We want our own travel drive for the end carriages of our 1 to 3 t overhead cranes: a gear motor with its brake built in, two per crane, about 3,000 a year. It bolts to the carriage's side plate (12 mm) and its pinion drives the toothed rim of a rail wheel. The plate has a 65 mm bore and four M10 tapped holes on 216 x 112 mm, with the bore level with their middle but 48 mm to one side. The rim has 48 teeth, module 3, 20 degrees, unshifted, at 88.4 mm centres. It's 20 mm wide, and its middle sits 25 mm inside the plate's outer face, up to 35 mm on older carriages.

At full load I need at least 24 N m at the pinion, at 120 to 150 rpm, in both directions, for half an hour at a stretch and 5,000 hours in all. Supply is 380 V three-phase, 50 Hz, on a four-core cable 9 mm across that comes up from below. The brake must come on by itself when the current goes, without setting the load swinging. The fitter must be able to set it anywhere from 2 to 12 N m at the pinion, so both sides stop alike, and take up its wear with the drive still on the crane. Workshops are dusty and things get splashed now and then, so IP54.

Nothing may stand out more than 280 mm from the plate, and there's 190 mm of height, centred on the bolts. One fitter lifts it into place, so aim for 15 kg. We have our own machine shop with gear cutting and grinding, and the usual suppliers: sheet metal, plastics and rubber moulders, foundries for iron and light alloy, forges, winders, press shops, heat treatment and catalogue parts.

# The design

**What the pinion asks of the motor**

24 N m at 135 rpm is 340 W. With some margin I take a 400 W motor. Four poles at 50 Hz run at about 1,400 rpm loaded, so the motor gives 2.73 N m and the ratio must be near 10.

Two poles would need about 20:1, and an 11-tooth pinion of module 1 would then want a wheel some 230 mm across, in 190 mm of height. Six poles need only 7:1, but the torque rises by half and so does the core: 55 mm of stack becomes about 82, and the unit grows from 254 to 281 mm. Four poles it is.

The rim's centre distance suits 10 or 11 teeth. Eleven teeth sit at 88.5 mm with no shift to speak of, and are undercut. Ten with a shift of +0.45 are not, and mesh closely at 88.3, which leaves a little backlash at 88.4. With 27 N m on a base radius of 14.1 mm, the tooth force is about 1,900 N.

**Ten to one in one step**

A worm would turn the motor sideways, and at about 80 % efficiency it gives 28 x 0.8 = 22 N m, which is too little. Two spur stages need another shaft, two more bearings and a second wheel. One helical stage does it: 11 and 113 teeth of module 1 make 10.27:1 at 63 mm centres. The wheel is 116 mm across and the case 164 mm high. Module 1.5 would make the case about 194 mm high. Module 1.25 would fit and be easier on the teeth, but it adds iron everywhere, and mass is already my problem.

The small pinion is cut on the motor shaft and overhangs its bearing. The mesh pushes it with about 530 N. The worst section lies 12.5 mm behind the middle of the mesh, where the shaft is 9.9 mm thick: 6.6 N m on 96 mm³ is about 70 MPa, and some 200 at starting. Against the 500 MPa or so that case-hardened 20MnCr5 stands in reversed bending, on a neck without a notch, the shaft is strong enough but it bends, so the flanks get 0.03 mm of lead relief and a slight crown. Flank pressure is the tight figure. I estimate 980 MPa at rated torque and, as it grows with the root of the torque, 1,700 at three times that in starting, which asks for case-hardened 20MnCr5 on both gears and a test.

The output shaft runs in a 6305 right behind the spigot and a 6203 in the rear case, 50.5 mm apart. On the older carriages the tooth force acts 45.5 mm outside the 6305: 1,900 x 96 / 50.5 = 3.6 kN, or 3.8 kN with the wheel's share. Against its 22.5 kN rating that gives some 200 million turns, about 25,000 hours at steady load. At starting it may see three times as much, 11.5 kN, which is all of its static rating. A 6205 would last about 6,400 hours, but its static rating is only 7.8 kN.

The 6203 is now the weaker one. If the rail wheel lies on the motor's side, the two tooth forces oppose each other and it carries 2.0 kN. That gives about 12,000 hours, but at starting 6 kN against a static 4.75. The lip seal sits inboard of the 6305, in the same 62 mm bore. As that bearing is itself sealed, the spigot stays short.

**A brake behind the rotor**

On the output shaft, 12 N m would need a spring of about 670 N on linings of this size, and a magnet to beat it. On the motor shaft a tenth is enough. A spring of 74 N presses a disc with two linings, 48 to 72 mm across, between an armature and the rear shield: 2 x 0.3 x 74 N x 30 mm = 1.33 N m, or 13.7 at the pinion. That is half the motor's torque, so the load should not swing much.

An M12 screw in the magnet's nose sets the spring, and a locknut keeps the setting. The magnet draws the armature back 0.4 mm. Its inner pole stands back a further 0.2 mm, so that remanence cannot hold the armature when the current goes. A half-wave rectifier across two phases gives 380 x 0.45 = 171 V DC, and a 1,950 ohm coil takes 15 W from that. The brake therefore opens whenever the motor is fed, with no extra wire from the crane.

For wear, a threaded ring round the magnet would be handy but is one more thing to lock. I put six 0.2 mm shims under the magnet instead. When the gap has doubled to 0.8, two come out. They are slit, so they come off over the coil's leads.

**Iron where it runs, aluminium round the stator**

Both gear cases are sand-cast iron with main walls of 5 to 7 mm, drafted, with stock on the machined faces. Aluminium would be lighter. But over a 60 degree rise it grows about 0.04 mm more than a steel bearing on a 62 mm seat, which adds to the play of the outer ring, and a module 1 mesh needs its seats to stay put. The rear case doubles as the motor's front shield. The rear shield is sand-cast in A356 aluminium, 1.1 kg lighter than in iron, and a ground steel ring bonded into it is the friction face. Its 35 mm bearing seat opens by about 0.024 mm when hot, which moves the small pinion by no more than 0.01.

The motor frame, with the terminal box cast on its side, is A356 aluminium from a gravity die, which 3,000 a year justifies. The stator is shrunk in by 0.1 mm. A hot frame gives back most of that, so a pin through the wall stops the stator turning.

The shafts are turned from bar, hobbed, hardened and ground. The wheel is forged with a thin web, then hobbed. The cores are stamped from 0.5 mm sheet, and the rotor's cage is die cast into its core. The lid and shims are laser cut. The armature and the friction ring are too, and are then ground. Bearings, seals, circlips, screws, dowels, terminal board, rectifier and gland are bought.

**Putting it together**

The output shaft goes into the front case with its bearing, circlips and seal, and then the wheel is keyed on. The case is packed with 0.45 litre of semi-fluid grease and closed on a fibre gasket and two dowels. Its screws enter from the carriage side, with their heads sunk behind the mounting face. The input seal and a wave washer go into the rear case, then the frame is screwed on with its stator fitted and its box wired.

Rotor, shield and brake are built and set on the bench and slide in as one. The front motor bearing enters its bore before the teeth meet. The brake's leads run through a duct in the shield's wall to the box, clear of everything that turns. The gland points down and the lid faces sideways, so the fitter can wire the drive once it hangs.

**Against the brief**

- Torque: met by calculation, 28 N m less about 3 % in the gears, so 27 against 24. It is the same in reverse, as only two phases change places.
- Speed: met, 1,400 / 10.27 = 136 rpm, between 120 and 150. The winding may slip a little more; I expect 134.
- 5,000 hours: to be tested. At steady load the output bearings last about 12,000 on the older carriages, but the small pinion's flanks are unproven, and starting can load the 6305 up to its static rating and the 6203 past it. That load rests on my guess of three times the torque, so the starting torque must be measured before release. Unless it stays below 2.3 times, the 6203 must give way to a 6303, with about 6.5 kN static, in a larger boss.
- Half an hour at full load: to be tested for heat.
- Brake range: met at a friction of 0.3, which is to be tested. The top is 13.7 N m, and 13.2 when the linings are due for adjustment. Backed right off, the spring seat meets the end of its bore with 0.5 mm of squeeze left, which is 0.6 N m.
- Brake on when current fails, load not swinging: to be tested. So is its opening: I estimate a pull of 105 N across the worn gap, with a hot coil and low voltage, against 76 N of spring.
- Wear taken up on the crane: met. Lid and lead clip are opened, the magnet is drawn back and shims come out, for about 1.6 mm of wear in all.
- IP54: to be tested. The shims' slits point down, and the magnet's long pilot lies behind them.
- Carriage bore, bolts, rim and cable: met. The spigot is 65 h8 and 10 mm long, the holes are 11 mm, and the pinion reaches 50 mm in, past the deepest rim. The gland takes cables of 5 to 10 mm.
- Reach from the plate: met, 254 mm of the 280 allowed, and 265 with the brake screw backed off.
- Height: met, 164 mm of 190, centred on the bolts.
- Mass: missed, 18.3 kg against 15. The wide bolt pattern and the iron cases cause it. Until that changes, this is a lift for two people or a hoist. Before release the missing 3.3 kg must come out. Casting the gear cases in aluminium would give 3.4 kg, less the iron kept at their bearing seats, so a little more has to be found elsewhere; whether the module 1 mesh then stays true has to be worked out. The model still has both gear cases in iron.

The gear case has no plug and opens only off the carriage, so the grease must last as long as the gears. Whether it does, the 5,000-hour test has to show.

design.py (build123d, millimetres) builds the pieces and their assembly, and ends with product, the parts list, where each made piece names the folder of its shop programs. Its other words: bodies: what moves as one, the first standing still; joins: how the copies of a body hold; joints: a tree, each at 0 in the pose drawn; after: joints that move first; holds_by: the pair that keeps a setting, or hand, or load; stops: copies that meet at the end of a range; couples: gears, screws, belts and cables; followers: pushed along until they touch; springs: their two ends; order: each copy with the way it comes from, and how far; show: about six seconds of the product at work; stands: false if it is held, hung or bolted down; mounted: what a wall, door or bench holds; comes_out: pulls right out; part_of: the larger machine; seat: steadied by a rider; in_place: wound, tied or threaded where it sits; yearly: how many are made in a year; spec: the ratings, loads, sizes and flows of such a product; lead: screwed in along its way; harnesses: wires and cables with their ends, holds and runs, cut to length; fills: oil, gas, sand, potting or vacuum in a vessel, not drawn; tolerances: datums, sizes and fits that matter, by piece. Part 1 of 2:

FILE: design.py
"""Crane end carriage gear motor: 0.4 kW, 380 V, 4 poles, one helical stage of 10.3 : 1, spring-set DC brake.

Most pieces are built with the shaft direction as their z. Names that end in _X are places along the shafts,
measured from the mounting face.
"""
import math
from functools import cache

from build123d import *


# Layout
AXIS_Z, OUT_Y, CENTRES = 82, 48, 63  # both shafts above the floor; output shaft off the middle; centre distance
MOTOR_Y = OUT_Y - CENTRES
SAND_STOCK, FORGE_STOCK, DIE_STOCK, GRIND_STOCK = 2, 1.5, 1.1, 0.15
DRAFT, POCKET_DRAFT, CAST_R = 1, 2, 3
EDGE_BREAK, FINE_BREAK = 0.5, 0.3  # chamfers on the cut edges that a hand meets; on narrow lands and the mouths of holes
PIN_GRIP, PIN_PLAY, PILOT_PLAY = 0.015, 0.03, 0.02  # pins are bought at size, so their holes are reamed under or over it; pilots lie in the middle of h7

# Front case
FACE_X, JOINT_X, GASKET_T, GASKET_GAP, WALL = 20, 53, 0.6, 0.5, 5
BELLY_R, CORNER_R, CASE_BOLT_Y, CASE_BOLT_Z = 68, 10, 62, 72
CASE_BOLTS = [(sy * CASE_BOLT_Y, sz * CASE_BOLT_Z) for sy in (1, -1) for sz in (1, -1)]
SPOT_D, SPOT_X = 16, 21.6
DOWELS, DOWEL_D, DOWEL_L, DOWEL_OUT, DOWEL_BOSS_R = [(30, 73), (-20, -73)], 6, 16, 5.5, 8  # ISO 8734
EAR_Y, EAR_Z, EAR_R, EAR_HOLE, EAR_T = 108, 56, 11.5, 11, 17  # for M10 bolts, ISO 273
EARS = [(sy * EAR_Y, sz * EAR_Z) for sy in (1, -1) for sz in (1, -1)]
FLANGE_Y, FLANGE_IN_Y, FLANGE_IN_R = 117, 77, 59
BREAK_END_Y = 83  # the chamfer behind the ears runs out before the case's wall
RIB_X, RIB_T, FORK_Y, RIB_END, RIB_SLOPE_Z = 4, 4, -30, (90, 42), 64
BOSS_R, SPIGOT_D, SPIGOT_L = 37.5, 65, 10  # the spigot, masked and left bare, is h8 in the carriage's bore
SEAL_BOSS_R, SEAL_BOSS_X, LIP_D = 36, 29, 52

# Rear case, from its joint face
REAR_X = JOINT_X + GASKET_GAP
RIM_T, SCREW_BOSS_H, PAD_H = 9.5, 19.5, 22.5
FAR_BOSS_R, FAR_BOSS_H = 7.5, 12  # round the tips of the far case screws
RECESS, PAD_IN_R, HUB_R, HUB_H, TAIL_BOSS_R, TAIL_BOSS_H, SHAFT_HOLE = 4.5, 66, 30, 36.5, 26, 19, 26

# Motor frame, from its flange face; the terminal box points to its -x
FRAME_X = REAR_X + PAD_H
FRAME_L, BARREL_R, BARREL_DRAFT = 137, 71.5, 0.5  # the barrel tapers to leave its die
FLANGE_R, FLANGE_T, LUG, LUG_R = 73, 9.5, 59, 8
LUGS = [(LUG, LUG), (-LUG, LUG), (-LUG, -LUG), (LUG, -LUG)]
PILOT_D, PILOT_L, REGISTER_D, REGISTER_L = 140, 2.5, 137, 3  # h7 pilot at the flange, H7 recess at the rear end
CORE_R, INNER_RIB_R, GATE_W, LID_POST_R, LID_PAD_R = 67, 4.5, 40, 7, 4
SHIELD_BOLT_R = 64.5
BOX_FACE, BOX_MID, BOX_L, BOX_H, BOX_R, BOX_WALL = 114, 57, 111, 94, 6, 3
LID_T, PLATE_L, PLATE_H, PLATE_T = 2, 68, 48, 0.5
LID_GAP, LID_GASKET_T, LID_GASKET_W = 1, 1.5, 5  # closed-cell sponge, squeezed by a third
LID_BOLTS = [(a * (BOX_H / 2 - BOX_R), b * (BOX_L / 2 - BOX_R)) for a in (1, -1) for b in (1, -1)]
POST_TOP, POST_R = 81, 4.5  # posts in the box, placed from its middle
BOARD_AT, BOARD_PITCH, RECTIFIER_AT, RECTIFIER_PITCH, EARTH_AT, STATOR_CLIP_AT, BRAKE_CLIP_AT = -19, 20, 21, 34, (-33, -20), (26.5, 10), (-22, 36)
BOARD_POSTS = [(0, BOARD_AT + s * BOARD_PITCH / 2) for s in (1, -1)]
RECTIFIER_POSTS = [(s * RECTIFIER_PITCH / 2, RECTIFIER_AT) for s in (1, -1)]
POSTS = [*BOARD_POSTS, *RECTIFIER_POSTS, EARTH_AT, STATOR_CLIP_AT, BRAKE_CLIP_AT]
LEAD_AT, LEAD_HOLE, LEAD_SEAT_D, LEAD_SEAT = 37, 20, 27, 68.6  # the leads' hole, spot-faced to the wall that its grommet takes
GLAND_D, GLAND_OUT, GLAND_Z, GLAND_FACE, GLAND_PAD_R, GLAND_L, SUPPLY_D = 16, 73, 66, 50, 10, 23, 9  # M16 x 1.5, EN 60423

# Ball bearings (bore, outside, width: ISO 15) and lip seals (DIN 3760)
B6305, B6203, B6204, B6202 = (25, 62, 17), (17, 40, 12), (20, 47, 14), (15, 35, 11)
B6305_X, B6203_X, B6204_X, B6202_X = 2, 55, 73.5, 171
OUT_SEAL, OUT_SEAL_X, IN_SEAL, IN_SEAL_X = (25, 62, 7), 21.5, (17, 35, 7), 64
WAVE_H = 2.2
SEAL_SEAT, WAVE_SEAT, TAIL_SEAT_L = IN_SEAL_X - REAR_X, B6204_X - WAVE_H - REAR_X, B6203_X + B6203[2] + 1 - REAR_X  # in the rear case
# Circlips DIN 471 and DIN 472: the groove's diameter and width; the clip's thickness, width and lug
CLIP = {15: (14.3, 1.1, 1, 2.2, 3.6), 22: (21, 1.3, 1.2, 2.8, 4.2), 25: (23.9, 1.3, 1.2, 3, 4.4), 35: (37, 1.6, 1.5, 3.4, 5.4), 62: (65, 2.15, 2, 5.5, 7.3)}

# Gears: involute, 20 degrees
PINION_M, PINION_Z, PINION_SHIFT, PINION_D, PINION_X, PINION_CHAMFER = 3, 10, 0.45, 38, -50, 1.5  # meshes with the carriage's unshifted 48-tooth wheel at 88.4 centres
MODULE, MOTOR_TEETH, WHEEL_TEETH, SHIFT, BACKLASH, WHEEL_BACKLASH = 1, 11, 113, 0.45, 0.06, 0.12
HELIX = math.degrees(math.acos(MODULE * (MOTOR_TEETH + WHEEL_TEETH) / 2 / CENTRES))
MESH_X, WHEEL_W, MOTOR_PINION_W, MOTOR_PINION_D, WHEEL_D = 41, 14, 17, 13.8, 115.9
HOB_D, NECK_D, NECK_L, RUN_OUT = 50, 9.5, 5.5, 14  # the neck rises along the hob's rim to the seal's track
TOOTH_CHAMFER, TOOTH_CASE = 0.8, 0.25  # the pinion's lead-in; depth of the hardened case
LEAD_RELIEF, CROWN = 0.03, 0.004  # the overhung pinion bends: each flank tapers toward the motor and is crowned; drawn straight
WHEEL_BORE, WHEEL_HUB_D, WHEEL_HUB_L, WHEEL_WEB, WHEEL_RIM_D, FORGE_DRAFT = 22, 40, 22, 6, 100, 7
WHEEL_X, MOTOR_TIP_X = MESH_X - WHEEL_HUB_L / 2, MESH_X - WHEEL_W / 2 - 1
KEY_B, KEY_L, KEY_SHAFT, KEY_HUB = 6, 20, 3.5, 2.8  # DIN 6885 A

# Motor
STACK_X, STACK_L, STATOR_D, BORE_D, AIR_GAP, SHRINK = 100, 55, 132, 80, 0.35, 0.1
STATOR_PIN_AT, STATOR_PIN_D, STATOR_PIN_L, STATOR_PIN_HOLE = 4, 4, 8, 5  # ISO 8746, inside the box; holds the stator when the frame is hot
SLOTS, SLOT_MOUTH, SLOT_IN, SLOT_OUT = 24, 2.4, (43.6, 2.8), (51.5, 3.9)  # each slot spans two circles: place, radius
COIL_END_L, COIL_END_D, COIL_END_BORE = 20, 112, 83
BARS, BAR_IN, BAR_OUT, SKEW, RING_L, RING_D, RING_BORE = 22, (26, 1), (36.3, 2.5), 15, 8, 78, 48  # pear-shaped bars leave parallel teeth
ROTOR_BORE, ROTOR_GRIP, COLLAR_D, SQUARE, SQUARE_D, SQUARE_PLAY = 24, 0.04, 27, 11, 14, 0.1

# Rear shield, from its seat in the frame
SHIELD_X = FRAME_X + FRAME_L - REGISTER_L
SHIELD_R, SHIELD_T, SEAM = 71.5, 12, 0.3
CUP_R, CUP_BORE, CUP_DEPTH, FLOOR_T, SHIELD_HUB_R, SHIELD_HUB_L, SHIELD_HOLE = 56, 92, 21, 7, 23, 44, 29
DUCT_R, DUCT_WAY, DUCT_D = 50.5, 180, 5.5  # the coil's leads run inside the cup's wall, in line with the grommet
MOUTH_W, MOUTH_L, MOUTH_DEPTH, EXIT_DEPTH = 6, 9, 14, 10  # room for their bends at both ends of the duct
FACE_RING_D, FACE_RING_BORE, FACE_RING_T, FACE_RING_PLAY = 74, 46, 2.5, 0.2  # the steel friction face, bonded into the aluminium

# Brake
FRICTION_X = SHIELD_X - CUP_DEPTH
LINING_D, LINING_BORE, LINING_T, DISC_T, DISC_HUB_D, DISC_HUB_L = 72, 48, 2.5, 3.6, 22, 8
ARMATURE_D, ARMATURE_T, STROKE, END_ROOM_D = 91.2, 5.6, 0.4, 16
ARMATURE_X = FRICTION_X + 2 * LINING_T + DISC_T
GUIDE_R, GUIDE_D, GUIDE_L, GUIDE_IN, NOTCHES, NOTCH_W = 41, 5, 20, 9, 3, 6
SPRING_D, SPRING_WIRE, SPRING_FREE, SPRING_FITTED, SPRING_SOLID = 12, 1.4, 25, 13.8, 11.2  # 74 N: a travel brake holds about half the motor's torque, so that the load doesn't swing
SPRING_BORE, SEAT_D, SEAT_T, SEAT_PILOT_D, SEAT_PILOT_L = 13, 12.8, 2, 8.8, 3
SHIMS, SHIM_T, SHIM_SLIT = 6, 0.2, 1  # their number sets the stroke to 0.3 to 0.5; they are taken out as the linings wear

# Magnet, from its seat on the shims
SHIM_X = SHIELD_X + SHIELD_T
MAGNET_X = SHIM_X + SHIMS * SHIM_T
MAGNET_R, MAGNET_H, MAGNET_EDGE = 58, 11, 1.5
POLE_Z = ARMATURE_X + ARMATURE_T + STROKE - MAGNET_X
MAGNET_BOLT_R, MAGNET_SEAT, MAGNET_SPOT_D, MAGNET_PLAY, NOSE_R, NOSE_H = 51, 4, 10, 0.1, 13, 19
RESIDUAL_GAP = 0.2  # the inner pole stands back, so that remanence can't hold the armature
ADJUSTER_D, ADJUSTER_PITCH, ADJUSTER_L, THREAD_END = 12, 1.75, 35, 6.5
ROOM_IN, ROOM_OUT, ROOM_Z, POT_LEVEL, COIL_BORE, COIL_D, COIL_L = 18, 36, 3, 2, 41, 67, 18
OUTLET_Z, OUTLET_D, OUTLET_SINK = -5, 4.5, 6.5  # for the coil's leads, clear of the shims

# Socket screws ISO 4762: head, socket; their spring washers DIN 127 B: outside, thickness; tap drills; clearance holes
HEAD = {4: (7, 3), 5: (8.5, 4), 6: (10, 5), 8: (13, 6)}
WASHER = {4: (7.6, 0.9), 5: (9.2, 1.2), 6: (11.8, 1.6), 8: (14.8, 2)}
TAP_DRILL, CLEAR = {4: 3.3, 5: 4.2, 6: 5, 8: 6.8, 12: 10.2, 16: 14.5}, {4: 4.5, 5: 5.5, 6: 6.6, 8: 9}
THREAD_L, DRILL_L = {4: 9, 5: 12, 6: 11, 8: 13}, {4: 11.5, 5: 14.5, 6: 13.5, 8: 15.5}  # blind holes

UP = (Align.CENTER, Align.CENTER, Align.MIN)


def tan(degrees):
    return math.tan(math.radians(degrees))


def polar(r, degrees):
    return r * math.cos(math.radians(degrees)), r * math.sin(math.radians(degrees))


def bolt_circle(r, count=4, start=45):
    return [polar(r, start + 360 * k / count) for k in range(count)]


def belt(discs):
    """The outline of a belt round discs (x, y, r), given anticlockwise."""
    pairs = list(zip(discs, discs[1:] + discs[:1]))
    ways = [math.degrees(math.atan2(b[1] - a[1], b[0] - a[0]) - math.acos((a[2] - b[2]) / math.dist(a[:2], b[:2]))) for a, b in pairs]
    with BuildSketch() as outline:
        with BuildLine():
            for k, (a, b) in enumerate(pairs):
                CenterArc(a[:2], a[2], ways[k - 1], (ways[k] - ways[k - 1]) % 360)
                Line(*[Vector(d[:2]) + polar(d[2], ways[k]) for d in (a, b)])
        make_face()
    return outline.sketch


def turned(*corners):
    """A solid of revolution about z through corners (diameter, z), or (diameter, z, corner radius)."""
    with BuildPart() as body:
        with BuildSketch(Plane.XZ) as section:
            with BuildLine():
                Polyline(*[(c[0] / 2, c[1]) for c in corners], close=True)
            make_face()
            for d, z, r in (c for c in corners if len(c) == 3):
                fillet(section.vertices().sort_by_distance((d / 2, z))[0], r)
        revolve(axis=Axis.Z)
    return body.part


def drafted(outline, start, end, draft=DRAFT, edge=0):
    """An outline at z = start, drawn to z = end with draft, its far edge rounded."""
    with BuildPart() as body:
        with BuildSketch(Plane.XY.offset(start)):
            add(outline)
        extrude(amount=end - start, taper=draft)
        if edge:
            fillet(body.faces().sort_by(Axis.Z)[-1 if end > start else 0].edges(), edge)
    return body.part


def disc(r, at=(0, 0)):
    with BuildSketch() as outline:
        with Locations(at):
            Circle(r)
    return outline.sketch


def blind_hole(d, depth, drill=None, drill_depth=None):
    """A hole from z = 0 downward that ends in a drill's point; a tapped one is drilled narrower and deeper."""
    step = [(drill, -depth), (drill, -drill_depth)] if drill else []
    return turned((0, 0), (d, 0), (d, -depth), *step, (0, -(drill_depth or depth) - (drill or d) / 2 * tan(20)))


def faces_at(part, z):
    return part.faces().filter_by(Plane.XY).filter_by_position(Axis.Z, z - 0.01, z + 0.01)


def rim_of(part, z):
    """The outer edges of the largest flat face at z."""
    return faces_at(part, z).sort_by(SortBy.AREA)[-1].outer_wire().edges()


def mouths(part, z, d):
    """The edges of the holes of diameter d in the flat faces at z."""
    return [edge for edge in faces_at(part, z).edges().filter_by(GeomType.CIRCLE) if abs(edge.radius - d / 2) < 0.01]


def from_below(places, z=0):
    return [Location((*at, z), (180, 0, 0)) for at in places]


def tapped(m):
    return blind_hole(m, THREAD_L[m], TAP_DRILL[m], DRILL_L[m])


def groove(d, z, way=1):
    """The corners of the groove for a circlip that bears on a face at z and lies on the side way of it."""
    floor, width = CLIP[d][:2]
    return [(d, z), (floor, z), (floor, z + way * width), (d, z + way * width)][::way]


def teeth(module, count, shift, tip_d, width, helix=0.0, mesh=0.0, bore=0, backlash=BACKLASH):
    """Involute teeth from z = 0 to width; at z = mesh a tooth points along x."""
    slant = math.cos(math.radians(helix))
    pressure = math.atan(tan(20) / slant)
    pitch = module * count / 2 / slant
    base, root = pitch * math.cos(pressure), pitch - (1.25 - shift) * module
    half = (module * (math.pi / 2 + 2 * shift * tan(20)) - backlash) / slant / 2 / pitch + math.tan(pressure) - pressure
    foot = root + 0.3 * module
    low = max(base, foot)
    radii = [low + (tip_d / 2 - low) * k / 4 for k in range(5)]
    flank = [(r, math.degrees(half - math.tan(math.acos(base / r)) + math.acos(base / r))) for r in radii]
    twist, step = math.degrees(width * tan(helix) / pitch), 360 / count
    with BuildSketch() as outline:
        with BuildLine():
            for mid in (k * step - twist * mesh / width for k in range(count)):
                rise, fall = (Spline(*[polar(r, mid + side * a) for r, a in flank]) for side in (-1, 1))
                ThreePointArc(rise @ 1, polar(tip_d / 2, mid), fall @ 1)
                ThreePointArc(polar(foot, mid + flank[0][1]), polar(root, mid + step / 2), polar(foot, mid + step - flank[0][1]))
                for side in (-1, 1) if base > foot else ():  # radial below the base circle
                    Line(*[polar(r, mid + side * flank[0][1]) for r in (foot, base)])
        make_face()
        if bore:
            Circle(bore / 2, mode=Mode.SUBTRACT)
    if helix:
        return Solid.extrude_linear_with_rotation(outline.face(), (0, 0, 0), (0, 0, width), twist)
    return Solid.extrude(outline.face(), (0, 0, width))


# ---------------------------------------------------------------- gear case

def case_outline(grow=0.0):
    return belt([(side * y, side * z, r + grow) for side in (1, -1) for y, z, r in (
        (CASE_BOLT_Y, -CASE_BOLT_Z, CORNER_R), (OUT_Y, 0, BELLY_R), (CASE_BOLT_Y, CASE_BOLT_Z, CORNER_R))])


def chamber_outline():
    with BuildSketch() as chamber:
        add(case_outline(-WALL - 1))
        with Locations(*CASE_BOLTS):
            Circle(CORNER_R, mode=Mode.SUBTRACT)
        with Locations(*DOWELS):
            Circle(DOWEL_BOSS_R, mode=Mode.SUBTRACT)
        corners = [v for v in chamber.vertices() if any(math.dist((v.X, v.Y), at) < CORNER_R + 0.1 for at in CASE_BOLTS + DOWELS)]
        fillet(corners, CAST_R + 2)
    return chamber.sketch


def rib_pockets():
    """The hollows between boss, ribs and flange bars; those above and below the boss are open."""
    ribs = [((OUT_Y, -2 * AXIS_Z), (OUT_Y, 2 * AXIS_Z)), ((OUT_Y, 0), (FORK_Y, 0))]
    for side in (1, -1):
        ribs += [((FORK_Y, 0), (-RIB_END[0], side * RIB_END[1])), ((OUT_Y, 0), (RIB_END[0], side * RIB_END[1]))]
    with BuildSketch() as pockets:
        Rectangle(2 * FLANGE_IN_Y, 2 * (AXIS_Z + CORNER_R))
        SlotCenterToCenter(2 * OUT_Y, 2 * FLANGE_IN_R)
        add(disc(BOSS_R, (OUT_Y, 0)), mode=Mode.SUBTRACT)
        for a, b in ribs:
            with Locations(Location((Vector(a) + b) / 2, math.degrees(math.atan2(b[1] - a[1], b[0] - a[0])))):
                Rectangle(math.dist(a, b), RIB_T, mode=Mode.SUBTRACT)
        fillet(pockets.vertices(), CAST_R + 1)
    return pockets.faces()


EAR_FOOT_R = EAR_R - (FACE_X - RIB_X) * tan(DRAFT)
EAR_FACE_D, BOSS_FACE_D = (2 * (r - RIB_X * tan(POCKET_DRAFT) - EDGE_BREAK) for r in (EAR_FOOT_R, BOSS_R))


def flange_outline():
    with BuildSketch() as flange:
        add(case_outline())
        RectangleRounded(2 * FLANGE_Y, 2 * (EAR_Z + EAR_R), EAR_R)
        with Locations(*EARS):
            Circle(EAR_R)
        for side in (1, -1):
            with Locations((0, side * EAR_Z)):
                Rectangle(2 * EAR_Y, 2 * EAR_R)
    return flange.sketch


@cache
def front_case_casting():
    """Parts at the case's front wall."""
    top, floor, nose = JOINT_X + SAND_STOCK, FACE_X + WALL, -SPIGOT_L - SAND_STOCK
    with BuildPart() as case:
        add(drafted(flange_outline(), FACE_X, RIB_X))
        for pocket in rib_pockets():
            add(drafted(pocket, RIB_X, FACE_X, POCKET_DRAFT, CAST_R), mode=Mode.SUBTRACT)
        with BuildSketch(Plane.YZ.offset(OUT_Y)):  # the upright rib slopes down at both ends
            for side in (1, -1):
                Polygon(*[(side * RIB_SLOPE_Z, RIB_X), (side * AXIS_Z, RIB_X), (side * AXIS_Z, FACE_X - 1)][::side], align=None)
        extrude(amount=2 * RIB_T, both=True, mode=Mode.SUBTRACT)
        for at in EARS:
            add(drafted(disc(EAR_FOOT_R, at), RIB_X, -SAND_STOCK, POCKET_DRAFT))
        add(drafted(disc(BOSS_R, (OUT_Y, 0)), RIB_X, -SAND_STOCK, POCKET_DRAFT))
        add(drafted(disc(SPIGOT_D / 2 + SAND_STOCK, (OUT_Y, 0)), -SAND_STOCK, nose))
        add(drafted(case_outline(), FACE_X, top))
        add(drafted(chamber_outline(), top, floor, 1.5, CAST_R), mode=Mode.SUBTRACT)
        cored = LIP_D - 2 * SAND_STOCK
        with Locations((OUT_Y, 0)):
            add(turned((0, floor), (2 * SEAL_BOSS_R + 6, floor), (2 * SEAL_BOSS_R, SEAL_BOSS_X), (0, SEAL_BOSS_X)))
            add(turned((0, nose), (cored, nose), (cored - 2, FACE_X), (cored, SEAL_BOSS_X), (0, SEAL_BOSS_X)), mode=Mode.SUBTRACT)
    return case.part


def make_front_case():
    seat, seal, nose = B6305[1], OUT_SEAL[1], -SPIGOT_L
    with BuildPart() as ear_chamfer:
        with BuildSketch(Plane.XY.offset(EAR_T)):
            add(flange_outline())
            Rectangle(2 * BREAK_END_Y, 3 * AXIS_Z, mode=Mode.SUBTRACT)
        extrude(amount=-FINE_BREAK)
        add(drafted(flange_outline(), EAR_T - FINE_BREAK, EAR_T, 45), mode=Mode.SUBTRACT)
    with BuildPart() as case:
        add(front_case_casting())
        split(bisect_by=Plane.XY.offset(JOINT_X), keep=Keep.BOTTOM)
        with BuildSketch() as around:  # mounting face
            Rectangle(3 * FLANGE_Y, 3 * AXIS_Z)
            add(disc(SPIGOT_D / 2, (OUT_Y, 0)), mode=Mode.SUBTRACT)
        extrude(amount=2 * nose, mode=Mode.SUBTRACT)
        with BuildSketch(Plane.XY.offset(EAR_T)):  # backs of the ears, for the bolt heads, flush with the case's wall
            Rectangle(3 * FLANGE_Y, 3 * AXIS_Z)
            add(case_outline(), mode=Mode.SUBTRACT)
        extrude(amount=FACE_X, mode=Mode.SUBTRACT)
        with Locations((OUT_Y, 0)):  # housing seat of bearing 6305 and, in the same bore, of the seal
            add(turned((0, 2 * nose), (SPIGOT_D, 2 * nose), (SPIGOT_D, nose + 1), (SPIGOT_D - 2, nose), (LIP_D, nose),
                       (LIP_D, B6305_X), (seat, B6305_X), *groove(seat, B6305_X + B6305[2]),
                       (seal, SEAL_BOSS_X - 0.5), (seal + 1, SEAL_BOSS_X), (0, SEAL_BOSS_X)), mode=Mode.SUBTRACT)
        add(ear_chamfer.part, mode=Mode.SUBTRACT)
        for place, d in (((OUT_Y, 0), BOSS_FACE_D), *((at, EAR_FACE_D) for at in EARS)):  # chamfers round the mounting faces
            with Locations(place):
                add(turned((d, 0), (d + 2, 0), (d + 2, 1)), mode=Mode.SUBTRACT)
        with Locations(*EARS):
            mouth = EAR_HOLE + 2 * FINE_BREAK
            add(turned((0, 0), (mouth, 0), (EAR_HOLE, FINE_BREAK), (EAR_HOLE, EAR_T - FINE_BREAK), (mouth, EAR_T), (0, EAR_T)), mode=Mode.SUBTRACT)
        with Locations(*CASE_BOLTS):
            Cylinder(SPOT_D / 2, SPOT_X, align=UP, mode=Mode.SUBTRACT)
            Cylinder(CLEAR[8] / 2, JOINT_X, align=UP, mode=Mode.SUBTRACT)
        with Locations(*[(*at, JOINT_X) for at in DOWELS]):
            add(blind_hole(DOWEL_D - PIN_GRIP, DOWEL_L - DOWEL_OUT + 2), mode=Mode.SUBTRACT)
        chamfer(rim_of(case, JOINT_X) + mouths(case, nose, LIP_D), EDGE_BREAK)
        chamfer(mouths(case, FACE_X, SPOT_D), FINE_BREAK)
    return case.part


def make_case_gasket():
    with BuildPart() as gasket:
        with BuildSketch():
            add(case_outline(-0.5))
            add(chamber_outline(), mode=Mode.SUBTRACT)
            with Locations(*CASE_BOLTS):
                Circle(CLEAR[8] / 2, mode=Mode.SUBTRACT)
            with Locations(*DOWELS):
                Circle(CLEAR[6] / 2, mode=Mode.SUBTRACT)
        extrude(amount=GASKET_T)
    return gasket.part


def motor_flange_outline(grow=0.0):
    return belt([d for at in LUGS for d in ((*at, LUG_R + grow), (0, 0, FLANGE_R + grow))])


def tail_boss(foot, top, edge):
    d = 2 * TAIL_BOSS_R
    web, tip = (RECESS + RIM_T) / 2, d - 2 * abs(top - foot) * tan(POCKET_DRAFT)
    return Pos(CENTRES, 0) * turned((0, web), (d + 7, web), (d + 7, foot), (d, foot, CAST_R), (tip, top, edge), (0, top))


@cache
def rear_case_casting():
    """Built about the motor's axis; parts at the floor of the gear chamber."""
    middle, pad_top, hub_top = Pos(-MOTOR_Y, 0), PAD_H + SAND_STOCK, HUB_H + SAND_STOCK
    with BuildSketch() as hollow:  # round the two bearing housings
        Circle(PAD_IN_R)
        add(belt([(0, 0, HUB_R), (CENTRES, 0, TAIL_BOSS_R)]), mode=Mode.SUBTRACT)
        fillet([v for v in hollow.vertices() if math.hypot(v.X, v.Y) > PAD_IN_R - 0.1 and v.Y], CAST_R + 1)
    with BuildPart() as case:
        with Locations((0, 0, RECESS)):
            Box(3 * FLANGE_Y, 3 * AXIS_Z, RIM_T - RECESS, align=UP)
        add(drafted(motor_flange_outline(), RIM_T, pad_top))
        fillet(case.faces().filter_by(Plane.XY).sort_by(Axis.Z)[1].inner_wires()[0].edges(), CAST_R)
        for at in CASE_BOLTS[:2]:
            add(middle * drafted(disc(FAR_BOSS_R, at), RIM_T, FAR_BOSS_H, POCKET_DRAFT))
        for at in CASE_BOLTS[2:]:
            add(middle * drafted(disc(CORNER_R, at), RECESS, SCREW_BOSS_H))
        add(middle * drafted(case_outline(), RECESS, pad_top), mode=Mode.INTERSECT)
        add(tail_boss(RIM_T, TAIL_BOSS_H, CAST_R))
        add(drafted(hollow.sketch, pad_top, RIM_T, POCKET_DRAFT, CAST_R), mode=Mode.SUBTRACT)
        add(drafted(disc(PAD_IN_R), pad_top, TAIL_BOSS_H, POCKET_DRAFT), mode=Mode.SUBTRACT)
        add(drafted(disc(HUB_R), TAIL_BOSS_H, hub_top, POCKET_DRAFT))
        add(middle * drafted(case_outline(), RECESS, -SAND_STOCK))
        add(middle * drafted(chamber_outline(), -SAND_STOCK, RECESS, POCKET_DRAFT, CAST_R), mode=Mode.SUBTRACT)
        add(tail_boss(RECESS, -SAND_STOCK, 0.5))
        seal, seat = SEAL_SEAT + SAND_STOCK, WAVE_SEAT + SAND_STOCK
        hole, small, large = (d - 2 * SAND_STOCK for d in (SHAFT_HOLE, IN_SEAL[1], B6204[1]))
        add(turned((0, RECESS), (hole - 0.5, RECESS), (hole, seal), (small - 0.6, seal, 2), (small, seat), (large - 1.2, seat, 2), (large, hub_top),
                   (0, hub_top)), mode=Mode.SUBTRACT)
    return case.part


def rear_case_bores():
    """The recess for the frame's pilot; the housing seats of bearing 6204 and of the seal."""
    floor = PAD_H - PILOT_L - 0.5
    return ([(PILOT_D + 1, PAD_H), (PILOT_D, PAD_H - 0.5), (PILOT_D, floor), (2 * PAD_IN_R - 2, floor)],
            [(B6204[1] + 1, HUB_H), (B6204[1], HUB_H - 0.5), (B6204[1], WAVE_SEAT), (IN_SEAL[1] + 1, WAVE_SEAT), (IN_SEAL[1], WAVE_SEAT - 0.5),
             (IN_SEAL[1], SEAL_SEAT), (SHAFT_HOLE, SEAL_SEAT), (SHAFT_HOLE, RECESS - 1)])


def make_rear_case():
    recess, seats = rear_case_bores()
    with BuildPart() as case:
        add(rear_case_casting())
        split(bisect_by=Plane.XY, keep=Keep.TOP)
        add(turned((0, 2 * HUB_H), (4 * LUG, 2 * HUB_H), (4 * LUG, PAD_H), *recess, (recess[-1][0], HUB_H), *seats, (0, RECESS - 1)), mode=Mode.SUBTRACT)
        with Locations((CENTRES, 0)):  # housing seat of bearing 6203
            add(turned((0, 0), (B6203[1] + 1, 0), (B6203[1], 0.5), (B6203[1], TAIL_SEAT_L), (0, TAIL_SEAT_L)), mode=Mode.SUBTRACT)
        with Locations(*[(*at, PAD_H) for at in LUGS]):
            add(tapped(6), mode=Mode.SUBTRACT)
        with Locations((-MOTOR_Y, 0)):
            with Locations(*CASE_BOLTS[:2]):
                Cylinder(8 / 2, FAR_BOSS_H, align=UP, mode=Mode.SUBTRACT)
            with Locations(*from_below(CASE_BOLTS[2:])):
                add(tapped(8), mode=Mode.SUBTRACT)
            with Locations(*from_below(DOWELS)):
                add(blind_hole(DOWEL_D + PIN_PLAY, DOWEL_OUT + 0.5), mode=Mode.SUBTRACT)
        chamfer(rim_of(case, 0) + rim_of(case, PAD_H), EDGE_BREAK)
    return case.part


# ---------------------------------------------------------------- shafts and wheel

def centre_hole(z, way):
    """The corners of a 60 degree centre hole in a shaft's end at z, from the axis outward."""
    return [(0, z + way * 2 / tan(30)), (4, z)]


def output_shaft_profile():
    """Seats of bearing 6305 and the seal, of the wheel, and of bearing 6203."""
    end, c = B6203_X + B6203[2], PINION_CHAMFER
    return [*centre_hole(PINION_X, 1), (PINION_D - 2 * c, PINION_X), (PINION_D, PINION_X + c), (PINION_D, B6305_X - 3), (PINION_D - 6, B6305_X),
            (B6305[0], B6305_X), *groove(B6305[0], B6305_X + B6305[2]), (B6305[0], WHEEL_X - 1.2), (B6305[0] - 0.8, WHEEL_X), (WHEEL_BORE, WHEEL_X),
            *groove(WHEEL_BORE, WHEEL_X + WHEEL_HUB_L), (WHEEL_BORE, B6203_X - 0.3), (WHEEL_BORE - 0.6, B6203_X), (B6203[0], B6203_X),
            (B6203[0], end - 1), (B6203[0] - 2, end), *centre_hole(end, -1)[::-1]]


def make_output_shaft():
    with BuildPart() as shaft:
        with Locations((0, 0, PINION_X)):
            add(teeth(PINION_M, PINION_Z, PINION_SHIFT, PINION_D + 0.2, B6305_X - PINION_X))
        with Locations((0, 0, B6305_X)):
            Cylinder(PINION_D / 2, FRAME_X, align=UP)
        add(turned(*output_shaft_profile()), mode=Mode.INTERSECT)
        with BuildSketch(Plane.YZ.offset(WHEEL_BORE / 2 - KEY_SHAFT)):
            with Locations((0, MESH_X)):
                SlotOverall(KEY_L, KEY_B, rotation=90)
        extrude(amount=KEY_B, mode=Mode.SUBTRACT)
    return shaft.part


def wheel_recess(way):
    """The corners of the forged hollow on one side of the web."""
    hub, rim, web = WHEEL_HUB_L / 2 + FORGE_STOCK, WHEEL_W / 2 + FORGE_STOCK, WHEEL_WEB / 2
    lean = 2 * tan(FORGE_DRAFT)
    return [(WHEEL_HUB_D - lean * (hub - web), way * hub), (WHEEL_HUB_D, way * web, 3), (WHEEL_RIM_D, way * web, 3), (WHEEL_RIM_D + lean * (rim - web), way * rim)]


def make_wheel():
    half = WHEEL_HUB_L / 2
    with BuildPart() as wheel:
        Cylinder(WHEEL_RIM_D / 2 + 3, WHEEL_W)
        Cylinder(WHEEL_HUB_D / 2 + 1, WHEEL_HUB_L)
        for way in (1, -1):
            add(turned(*wheel_recess(way)), mode=Mode.SUBTRACT)
        add(turned((0, -half), (WHEEL_BORE + 1, -half), (WHEEL_BORE, 0.5 - half), (WHEEL_BORE, half - 0.5), (WHEEL_BORE + 1, half), (0, half)), mode=Mode.SUBTRACT)
        Box(WHEEL_BORE / 2 + KEY_HUB, KEY_B, WHEEL_HUB_L, align=(Align.MIN, Align.CENTER, Align.CENTER), mode=Mode.SUBTRACT)
        with Locations((0, 0, -WHEEL_W / 2)):
            add(teeth(MODULE, WHEEL_TEETH, -SHIFT, WHEEL_D, WHEEL_W, -HELIX, WHEEL_W / 2, WHEEL_RIM_D + 4, WHEEL_BACKLASH))
    return wheel.part


SQUARE_X, SHAFT_END_X = B6202_X + B6202[2] + 3, ARMATURE_X - LINING_T
NECK_X = MOTOR_TIP_X + MOTOR_PINION_W
TRACK_X = NECK_X + RUN_OUT
NECK = [(MOTOR_PINION_D, NECK_X - (MOTOR_PINION_D - NECK_D) / 2), (NECK_D, NECK_X), (NECK_D, NECK_X + NECK_L, HOB_D / 2), (IN_SEAL[0], TRACK_X)]


def motor_shaft_profile():
    """Pinion, seats of the seal and bearing 6204, of the rotor, of bearing 6202, and the end that drives the brake disc."""
    seat, shoulder, behind = ROTOR_BORE + ROTOR_GRIP, B6204_X + B6204[2], STACK_X + STACK_L
    return [*centre_hole(MOTOR_TIP_X, 1), (MOTOR_PINION_D - 2 * TOOTH_CHAMFER, MOTOR_TIP_X), (MOTOR_PINION_D, MOTOR_TIP_X + TOOTH_CHAMFER),
            *NECK, (IN_SEAL[0], B6204_X - 2), (B6204[0], B6204_X - 0.5), (B6204[0], shoulder), (COLLAR_D, shoulder), (COLLAR_D, STACK_X),
            (seat, STACK_X), (seat, behind), (B6204[0] - 0.5, behind + 6), (B6204[0] - 0.5, B6202_X),
            (B6202[0], B6202_X), *groove(B6202[0], B6202_X + B6202[2]), (B6202[0], SQUARE_X - 0.5), (SQUARE_D, SQUARE_X), (SQUARE_D, SHAFT_END_X - 0.5),
            (SQUARE_D - 1, SHAFT_END_X), *centre_hole(SHAFT_END_X, -1)[::-1]]


def make_motor_shaft():
    with BuildPart() as shaft:
        with Locations((0, 0, MOTOR_TIP_X)):
            add(teeth(MODULE, MOTOR_TEETH, SHIFT, MOTOR_PINION_D - 0.02, MOTOR_PINION_W, HELIX, MESH_X - MOTOR_TIP_X))
        with Locations((0, 0, NECK_X)):
            Cylinder(COLLAR_D, SHAFT_END_X, align=UP)
        add(turned(*motor_shaft_profile()), mode=Mode.INTERSECT)
        with BuildSketch(Plane.XY.offset(SQUARE_X)):
            Circle(SQUARE_D)
            Rectangle(SQUARE - SQUARE_PLAY, SQUARE - SQUARE_PLAY, mode=Mode.SUBTRACT)
        extrude(amount=SHAFT_END_X - SQUARE_X, mode=Mode.SUBTRACT)
    return shaft.part


# ---------------------------------------------------------------- motor

def slot_outline(inner, outer):
    return belt([(place, 0, r) for place, r in (inner, outer)])


def rotor_bars():
    with BuildSketch() as bars:
        with PolarLocations(0, BARS):
            add(slot_outline(BAR_IN, BAR_OUT))
    return [Solid.extrude_linear_with_rotation(bar, (0, 0, 0), (0, 0, STACK_L), SKEW) for bar in bars.faces()]


def make_rotor_core(stock=0.0):
    with BuildPart() as core:
        with BuildSketch():
            Circle(BORE_D / 2 - AIR_GAP + stock)
            Circle(ROTOR_BORE / 2 - stock, mode=Mode.SUBTRACT)
        extrude(amount=STACK_L)
        add(rotor_bars(), mode=Mode.SUBTRACT)
    return core.part


def end_rings():
    return [turned((RING_BORE, z), (RING_D, z), (RING_D - 1, z + way * RING_L, 1), (RING_BORE + 1, z + way * RING_L, 1)) for z, way in ((0, -1), (STACK_L, 1))]


def make_rotor_cage():
    with BuildPart() as cage:
        add(end_rings())
        add(rotor_bars())
    return cage.part


STATOR_PIN_Z = FRAME_X + BOX_MID + STATOR_PIN_AT - STACK_X


def stator_stack(stock=0.0):
    with BuildPart() as core:
        with BuildSketch():
            Circle((STATOR_D + SHRINK) / 2 + stock)
            Circle(BORE_D / 2, mode=Mode.SUBTRACT)
            with PolarLocations(0, SLOTS):
                add(slot_outline(SLOT_IN, SLOT_OUT), mode=Mode.SUBTRACT)
                Rectangle(SLOT_IN[0], SLOT_MOUTH, align=(Align.MIN, Align.CENTER), mode=Mode.SUBTRACT)
        extrude(amount=STACK_L)
    return core.part


def make_stator_core():
    with BuildPart() as core:
        add(stator_stack())
        with Locations(Plane((-(STATOR_D + SHRINK) / 2, 0, STATOR_PIN_Z), z_dir=(-1, 0, 0))):
            add(blind_hole(STATOR_PIN_D, STATOR_PIN_HOLE), mode=Mode.SUBTRACT)
    return core.part


def make_winding():
    """All three phases with their slot paper, and the laced ends."""
    with BuildPart() as winding:
        with BuildSketch(Plane.XY.offset(-3)):
            with PolarLocations(0, SLOTS):
                add(slot_outline(SLOT_IN, SLOT_OUT))
        extrude(amount=STACK_L + 6)
        for z, way in ((0, -1), (STACK_L, 1)):
            near, far = z + way * 3, z + way * COIL_END_L
            add(turned((BORE_D + 1, near), (COIL_END_D, near), (COIL_END_D, far, 7), (COIL_END_BORE, far, 7)))
    return winding.part


def box_plane(out):
    """A plane across the terminal box, out from the motor's axis: its x points down, its y to the rear."""
    return Plane((-out, 0, BOX_MID), x_dir=(0, -1, 0), z_dir=(-1, 0, 0))


def on_box(places, out):
    """Places (up, rearward) from the middle of the box."""
    return [box_plane(out).location * Pos(-up, along) for up, along in places]


def box_opening(wall, post):
    with BuildSketch() as opening:
        RectangleRounded(BOX_H - 2 * wall, BOX_L - 2 * wall, BOX_R - wall)
        with Locations(*LID_BOLTS):
            Circle(post, mode=Mode.SUBTRACT)
        fillet(opening.vertices(), 3)
    return opening.sketch


def corner_pads(r=LID_PAD_R):
    """Where the lid is screwed down on metal, outside its gasket."""
    with BuildSketch() as pads:
        with GridLocations(BOX_H, BOX_L, 2, 2):
            RectangleRounded(2 * (BOX_R + r), 2 * (BOX_R + r), r)
    return pads.sketch


def barrel_r(z):
    return BARREL_R - (z - FLANGE_T) * tan(BARREL_DRAFT)


def barrel(start, end):
    return turned((0, start), (2 * barrel_r(start), start), (2 * barrel_r(end), end), (0, end))


STATOR_END = STACK_X + STACK_L - FRAME_X
CORES_MEET, SLIDE_W = STATOR_END + 2, BOX_H / 2 + 5


@cache
def frame_casting():
    """The gravity die parts behind the flange; two cores meet behind the stator, and a slide forms the box."""
    end, lip, face, deep = FRAME_L + DIE_STOCK, -PILOT_L - DIE_STOCK, BOX_FACE + DIE_STOCK, BOX_FACE - BOX_H / 2
    lean = deep * tan(DRAFT)
    with BuildSketch() as root:
        RectangleRounded(BOX_H + 2 * lean, BOX_L + 2 * lean, BOX_R + lean)
    with BuildSketch() as pad:
        with Locations((BOX_H / 2, GLAND_Z - BOX_MID)):
            RectangleRounded(2 * (GLAND_FACE + DIE_STOCK + 0.7 - BOX_H / 2), 2 * GLAND_PAD_R + 6, 3)
    with BuildSketch() as flange:  # with a flat underneath for the gate
        add(motor_flange_outline())
        Rectangle(GATE_W, FLANGE_R, align=(Align.CENTER, Align.MAX))
    with BuildSketch() as rear_core:
        Circle(CORE_R)
        with Locations(*bolt_circle(SHIELD_BOLT_R)):
            Circle(INNER_RIB_R, mode=Mode.SUBTRACT)
        fillet([v for v in rear_core.vertices() if abs(v.Y) > 1], 3)
    with BuildPart() as ramp:  # beside the box the flange's back has draft for the slide
        with BuildSketch(Plane.XZ):
            Polygon((-FLANGE_R, FLANGE_T), (-BOX_H / 2, FLANGE_T), (-BOX_H / 2, FLANGE_T + 0.7), align=None)
        extrude(amount=SLIDE_W, both=True)
        add(drafted(flange.sketch, FLANGE_T, 2 * FLANGE_T), mode=Mode.INTERSECT)
    with BuildPart() as room:
        add(box_plane(face) * drafted(box_opening(BOX_WALL, LID_POST_R), 0, -deep, 1.3))
        add(barrel(-FLANGE_T, end), mode=Mode.SUBTRACT)
        for place in on_box(POSTS, POST_TOP + DIE_STOCK):
            add(place * turned((0, 0), (2 * POST_R, 0), (2 * POST_R + 2, -22), (0, -22)), mode=Mode.SUBTRACT)
    with BuildPart() as frame:
        add(barrel(-FLANGE_T, end))
        add(box_plane(face) * drafted(root.sketch, -deep, 0))
        fillet(frame.faces().sort_by(SortBy.AREA)[-1].inner_wires()[0].edges(), 3)
        split(bisect_by=Plane.XY.offset(-DIE_STOCK))
        add([drafted(flange.sketch, FLANGE_T, -DIE_STOCK, 1.5), ramp.part])
        add(drafted(disc(PILOT_D / 2 + DIE_STOCK), -DIE_STOCK, lip, POCKET_DRAFT))
        add(box_plane(face) * drafted(pad.sketch, -deep, GLAND_OUT + GLAND_PAD_R + 2 - face))
        add(room.part, mode=Mode.SUBTRACT)
        seat, cored = STACK_X - FRAME_X - 2, STATOR_D - 2 * DIE_STOCK
        add(turned((0, lip), (2 * CORE_R + 0.8, lip), (2 * CORE_R - 0.8, seat - 4), (cored, seat), (cored - 2.4, CORES_MEET), (0, CORES_MEET)), mode=Mode.SUBTRACT)
        add(drafted(rear_core.sketch, end, CORES_MEET, 1.3), mode=Mode.SUBTRACT)
    return frame.part


def frame_profile():
    """The pilot at the flange; the register at the rear end."""
    return ([(PILOT_D - PILOT_PLAY, 0), (PILOT_D - PILOT_PLAY, 0.5 - PILOT_L), (PILOT_D - 1, -PILOT_L)], [(REGISTER_D, FRAME_L - REGISTER_L), (REGISTER_D, FRAME_L)])


def make_frame():
    (pilot, register), seat, big = frame_profile(), FRAME_L - REGISTER_L, 3 * LUG + 20
    with BuildPart() as frame:
        add(frame_casting())
        add(turned((0, -FLANGE_T), (big, -FLANGE_T), (big, 0), *pilot, (STATOR_D, -PILOT_L), (STATOR_D, STATOR_END), (0, STATOR_END)), mode=Mode.SUBTRACT)
        add(turned((0, seat), *register, (big, FRAME_L), (big, FRAME_L + 2), (0, FRAME_L + 2)), mode=Mode.SUBTRACT)
        split(bisect_by=box_plane(BOX_FACE), keep=Keep.BOTTOM)
        with BuildSketch(box_plane(BOX_FACE)):  # seat of the gasket
            Rectangle(2 * BOX_H, 2 * BOX_L)
            add(corner_pads(), mode=Mode.SUBTRACT)
        extrude(amount=-LID_GAP, mode=Mode.SUBTRACT)
        with Locations(*LUGS):
            Cylinder(CLEAR[6] / 2, FLANGE_T, align=UP, mode=Mode.SUBTRACT)
        with Locations(*[(*at, seat) for at in bolt_circle(SHIELD_BOLT_R)]):
            add(tapped(5), mode=Mode.SUBTRACT)
        with Locations(*on_box(LID_BOLTS, BOX_FACE)):
            add(tapped(5), mode=Mode.SUBTRACT)
        with Locations(*on_box(POSTS, POST_TOP)):
            Cylinder(POST_R + 0.5, 2, align=UP, mode=Mode.SUBTRACT)
            add(tapped(4), mode=Mode.SUBTRACT)
        with Locations(*on_box([(0, LEAD_AT)], LEAD_SEAT)):
            Cylinder(LEAD_SEAT_D / 2, 5, align=UP, mode=Mode.SUBTRACT)
            Cylinder(LEAD_HOLE / 2, 20, mode=Mode.SUBTRACT)
        with Locations(*on_box([(0, STATOR_PIN_AT)], CORE_R)):
            Cylinder(STATOR_PIN_D / 2, 20, mode=Mode.SUBTRACT)
        with Locations(Plane.XZ * Pos(-GLAND_OUT, GLAND_Z, GLAND_FACE)):
            Cylinder(GLAND_PAD_R + 1.5, 2, align=UP, mode=Mode.SUBTRACT)
            Cylinder(GLAND_D / 2, 20, mode=Mode.SUBTRACT)
    return frame.part


def make_lid():
    with BuildPart() as lid:
        with BuildSketch():
            RectangleRounded(BOX_H, BOX_L, BOX_R)
            with Locations(*LID_BOLTS):
                Circle(CLEAR[5] / 2, mode=Mode.SUBTRACT)
        extrude(amount=LID_T)
    return lid.part


def make_lid_gasket():
    with BuildPart() as gasket:
        with BuildSketch() as outline:
            Rectangle(BOX_H, BOX_L)
            add(corner_pads(), mode=Mode.SUBTRACT)
            fillet([v for v in outline.vertices() if abs(v.X) > BOX_H / 2 - 1 or abs(v.Y) > BOX_L / 2 - 1], 1)
            add(box_opening(LID_GASKET_W, LID_POST_R + 1), mode=Mode.SUBTRACT)
        extrude(amount=LID_GASKET_T)
    return gasket.part


def make_nameplate():
    with BuildPart() as plate:
        with BuildSketch():
            RectangleRounded(PLATE_H, PLATE_L, 0.5)
        extrude(amount=PLATE_T)
    return plate.part


# ---------------------------------------------------------------- brake

def shield_skin():
    """The outside as cast."""
    s, floor, cup, hub = SAND_STOCK, -CUP_DEPTH - FLOOR_T, 2 * CUP_R, 2 * SHIELD_HUB_R
    return [(hub, -SHIELD_HUB_L - s), (hub + 1, floor, CAST_R), (cup, floor, CAST_R), (cup + 1, -s, 1.5), (2 * (SHIELD_R + s) + 0.6, -s), (2 * (SHIELD_R + s), SHIELD_T + s)]


def shield_hollow():
    """The inside, as the core leaves it."""
    s = SAND_STOCK
    return [(CUP_BORE - 2 * s, SHIELD_T + s), (CUP_BORE - 2 * s - 2, s - CUP_DEPTH, CAST_R), (SHIELD_HOLE - 2 * s, s - CUP_DEPTH), (SHIELD_HOLE - 2 * s - 1, -SHIELD_HUB_L - s)]


def shield_profile():
    """The turned faces: register, rim, pocket with the friction ring's recess, and the housing seat of bearing 6202."""
    seat, z, step = B6202[1], B6202_X - SHIELD_X, REGISTER_L + SEAM
    outer, inner, floor = FACE_RING_D + FACE_RING_PLAY, FACE_RING_BORE - FACE_RING_PLAY, -CUP_DEPTH - FACE_RING_T
    return ([(2 * CUP_R + 4, 0), (REGISTER_D - 1, 0), (REGISTER_D - PILOT_PLAY, 0.5), (REGISTER_D - PILOT_PLAY, step), (2 * SHIELD_R - 1, step), (2 * SHIELD_R, step + 0.5)],
            [(2 * SHIELD_R, SHIELD_T - 1), (2 * SHIELD_R - 2, SHIELD_T)],
            [(CUP_BORE + 1, SHIELD_T), (CUP_BORE, SHIELD_T - 0.5), (CUP_BORE, -CUP_DEPTH),
             (outer, -CUP_DEPTH), (outer, floor), (inner, floor), (inner, -CUP_DEPTH), (SHIELD_HOLE, -CUP_DEPTH)],
            [(SHIELD_HOLE, z + B6202[2]), (seat, z + B6202[2]), *groove(seat, z, -1)[::-1], (seat, 0.5 - SHIELD_HUB_L), (seat + 1, -SHIELD_HUB_L)])


def make_rear_shield():
    register, rim, pocket, seat = shield_profile()
    with BuildPart() as shield:
        add(turned(*shield_skin(), *shield_hollow()))
        add(turned((register[0][0], -SHIELD_HUB_L), *register, *rim, *pocket, *seat), mode=Mode.INTERSECT)
        with Locations(*bolt_circle(SHIELD_BOLT_R)):
            Cylinder(CLEAR[5] / 2, SHIELD_T, align=UP, mode=Mode.SUBTRACT)
        with Locations(*[(*at, SHIELD_T) for at in bolt_circle(MAGNET_BOLT_R)]):
            add(tapped(5), mode=Mode.SUBTRACT)
        with Locations(polar(DUCT_R, DUCT_WAY)):
            Cylinder(DUCT_D / 2, 2 * SHIELD_HUB_L, mode=Mode.SUBTRACT)
        for z, way, depth in ((SHIELD_T, -1, MOUTH_DEPTH), (-CUP_DEPTH - FLOOR_T, 1, EXIT_DEPTH)):  # the duct opens inward to the magnet, and outward before the winding
            with BuildSketch(Plane.XY.offset(z)):
                with PolarLocations(DUCT_R + way * MOUTH_L / 2, 1, DUCT_WAY):
                    SlotCenterToCenter(MOUTH_L, MOUTH_W)
            extrude(amount=way * depth, mode=Mode.SUBTRACT)
    return shield.part


def disc_profile():
    """The hub points to the motor."""
    end = DISC_T - DISC_HUB_L
    return [(DISC_HUB_D - 1, end), (DISC_HUB_D, end + 0.5), (DISC_HUB_D, -1), (DISC_HUB_D + 2, 0), (LINING_D, 0)]


def make_brake_disc():
    with BuildPart() as plate:
        add(turned((0, DISC_T - DISC_HUB_L), *disc_profile(), (LINING_D, DISC_T), (0, DISC_T)))
        Box(SQUARE, SQUARE, 2 * DISC_HUB_L, mode=Mode.SUBTRACT)
    return plate.part


def make_friction_ring():
    return ring(FACE_RING_BORE, FACE_RING_D, FACE_RING_T)


def make_lining():
    with BuildPart() as lining:
        with BuildSketch():
            Circle(LINING_D / 2)
            Circle(LINING_BORE / 2, mode=Mode.SUBTRACT)
        extrude(amount=LINING_T)
    return lining.part

def make_armature():
    """The notches run on the guide pins; the recess clears the shaft's end until both linings are worn away."""
    with BuildPart() as plate:
        with BuildSketch():
            Circle(ARMATURE_D / 2)
            with PolarLocations(ARMATURE_D / 2, NOTCHES):
                SlotCenterToCenter(ARMATURE_D - 2 * GUIDE_R, NOTCH_W, mode=Mode.SUBTRACT)
        extrude(amount=ARMATURE_T)
        Cylinder(END_ROOM_D / 2, LINING_T, align=UP, mode=Mode.SUBTRACT)
    return plate.part


def make_brake_shim():
    """The notch passes the coil's leads as it goes on; slit underneath, so that it twists off over them."""
    with BuildPart() as shim:
        with BuildSketch():
            Circle(MAGNET_R)
            Circle(CUP_BORE / 2 + 0.2, mode=Mode.SUBTRACT)
            with Locations(*bolt_circle(MAGNET_BOLT_R)):
                Circle(CLEAR[5] / 2, mode=Mode.SUBTRACT)
            with PolarLocations(DUCT_R - MOUTH_L / 2, 1, DUCT_WAY):
                SlotCenterToCenter(MOUTH_L, MOUTH_W, mode=Mode.SUBTRACT)
            Rectangle(SHIM_SLIT, 2 * MAGNET_R, align=(Align.CENTER, Align.MAX), mode=Mode.SUBTRACT)
        extrude(amount=SHIM_T)
    return shim.part


def coil_room(mouth):
    lean = 2 * (ROOM_Z - mouth) * tan(POCKET_DRAFT)
    inner, outer = 2 * ROOM_IN + 1.5, 2 * ROOM_OUT - 1.5
    return turned((inner - lean, mouth), (outer + lean, mouth), (outer, ROOM_Z, 1.5), (inner, ROOM_Z, 1.5))


@cache
def magnet_casting():
    s, d = SAND_STOCK, 2 * (MAGNET_R + SAND_STOCK)
    with BuildPart() as magnet:
        add(turned((0, POLE_Z - s), (CUP_BORE + 2 * s, POLE_Z - s), (CUP_BORE + 2 * s + 0.6, -s, 1.5), (d + 0.1, -s), (d + 0.4, ROOM_Z), (d, MAGNET_H),
                   (2 * NOSE_R + 6, MAGNET_H), (2 * NOSE_R, NOSE_H + s), (0, NOSE_H + s)))
        add(coil_room(POLE_Z - s), mode=Mode.SUBTRACT)
    return magnet.part


GUIDES = bolt_circle(GUIDE_R, NOTCHES, 0)


def magnet_profile():
    """The pilot that enters the shield, and the seat; the bevel of the rim; the chamfer of the nose."""
    pilot, out, nose = CUP_BORE - MAGNET_PLAY, 2 * MAGNET_R, 2 * NOSE_R + EDGE_BREAK
    return ([(pilot - 1, POLE_Z), (pilot, POLE_Z + 0.5), (pilot, 0), (out - 2 * EDGE_BREAK, 0), (out, EDGE_BREAK)],
            [(out, MAGNET_H - MAGNET_EDGE), (out - 2 * (NOSE_H - MAGNET_H + MAGNET_EDGE), NOSE_H)], [(nose, NOSE_H), (nose + 2, NOSE_H - 1)])


def make_magnet():
    (pilot, rim, nose), pole, between = magnet_profile(), POLE_Z + RESIDUAL_GAP, ROOM_IN + ROOM_OUT
    with BuildPart() as magnet:
        add(magnet_casting())
        add(turned((SPRING_BORE, pole), (between, pole), (between, POLE_Z), *pilot, *rim, (ADJUSTER_D, NOSE_H), (ADJUSTER_D, THREAD_END),
                   (SPRING_BORE, THREAD_END)), mode=Mode.INTERSECT)
        add(turned(*nose, (nose[1][0], NOSE_H)), mode=Mode.SUBTRACT)
        with Locations(*bolt_circle(MAGNET_BOLT_R)):
            Cylinder(CLEAR[5] / 2, MAGNET_H, align=UP, mode=Mode.SUBTRACT)
            with Locations((0, 0, MAGNET_SEAT)):
                Cylinder(MAGNET_SPOT_D / 2, MAGNET_H, align=UP, mode=Mode.SUBTRACT)
        with Locations(*from_below(GUIDES, POLE_Z)):
            add(blind_hole(GUIDE_D - PIN_GRIP, GUIDE_IN + 2), mode=Mode.SUBTRACT)
        with Locations(Plane((*polar((CUP_BORE - MAGNET_PLAY) / 2, DUCT_WAY), OUTLET_Z), z_dir=(*polar(1, DUCT_WAY), 0))):  # the leads' sleeve is potted in this outlet
            CounterSinkHole(OUTLET_D / 2, OUTLET_SINK / 2, (CUP_BORE - COIL_D) / 2, 90)
        chamfer(mouths(magnet, MAGNET_H, MAGNET_SPOT_D), FINE_BREAK)
    return magnet.part


def make_coil():
    """Self-bonding wire, taped all over."""
    return turned((COIL_BORE, ROOM_Z), (COIL_D, ROOM_Z), (COIL_D, ROOM_Z - COIL_L), (COIL_BORE, ROOM_Z - COIL_L))


def make_potting():
    with BuildPart() as potting:
        add(coil_room(POLE_Z + POT_LEVEL))
        add(make_coil(), mode=Mode.SUBTRACT)
    return potting.part


def make_brake_spring():
    return ring(SPRING_D - 2 * SPRING_WIRE, SPRING_D, SPRING_FITTED)


def seat_profile():
    return [(SEAT_PILOT_D - 1, -SEAT_PILOT_L), (SEAT_PILOT_D, 0.5 - SEAT_PILOT_L), (SEAT_PILOT_D, 0), (SEAT_D, 0), (SEAT_D, SEAT_T)]


def make_spring_seat():
    return turned((0, -SEAT_PILOT_L), *seat_profile(), (0, SEAT_T))
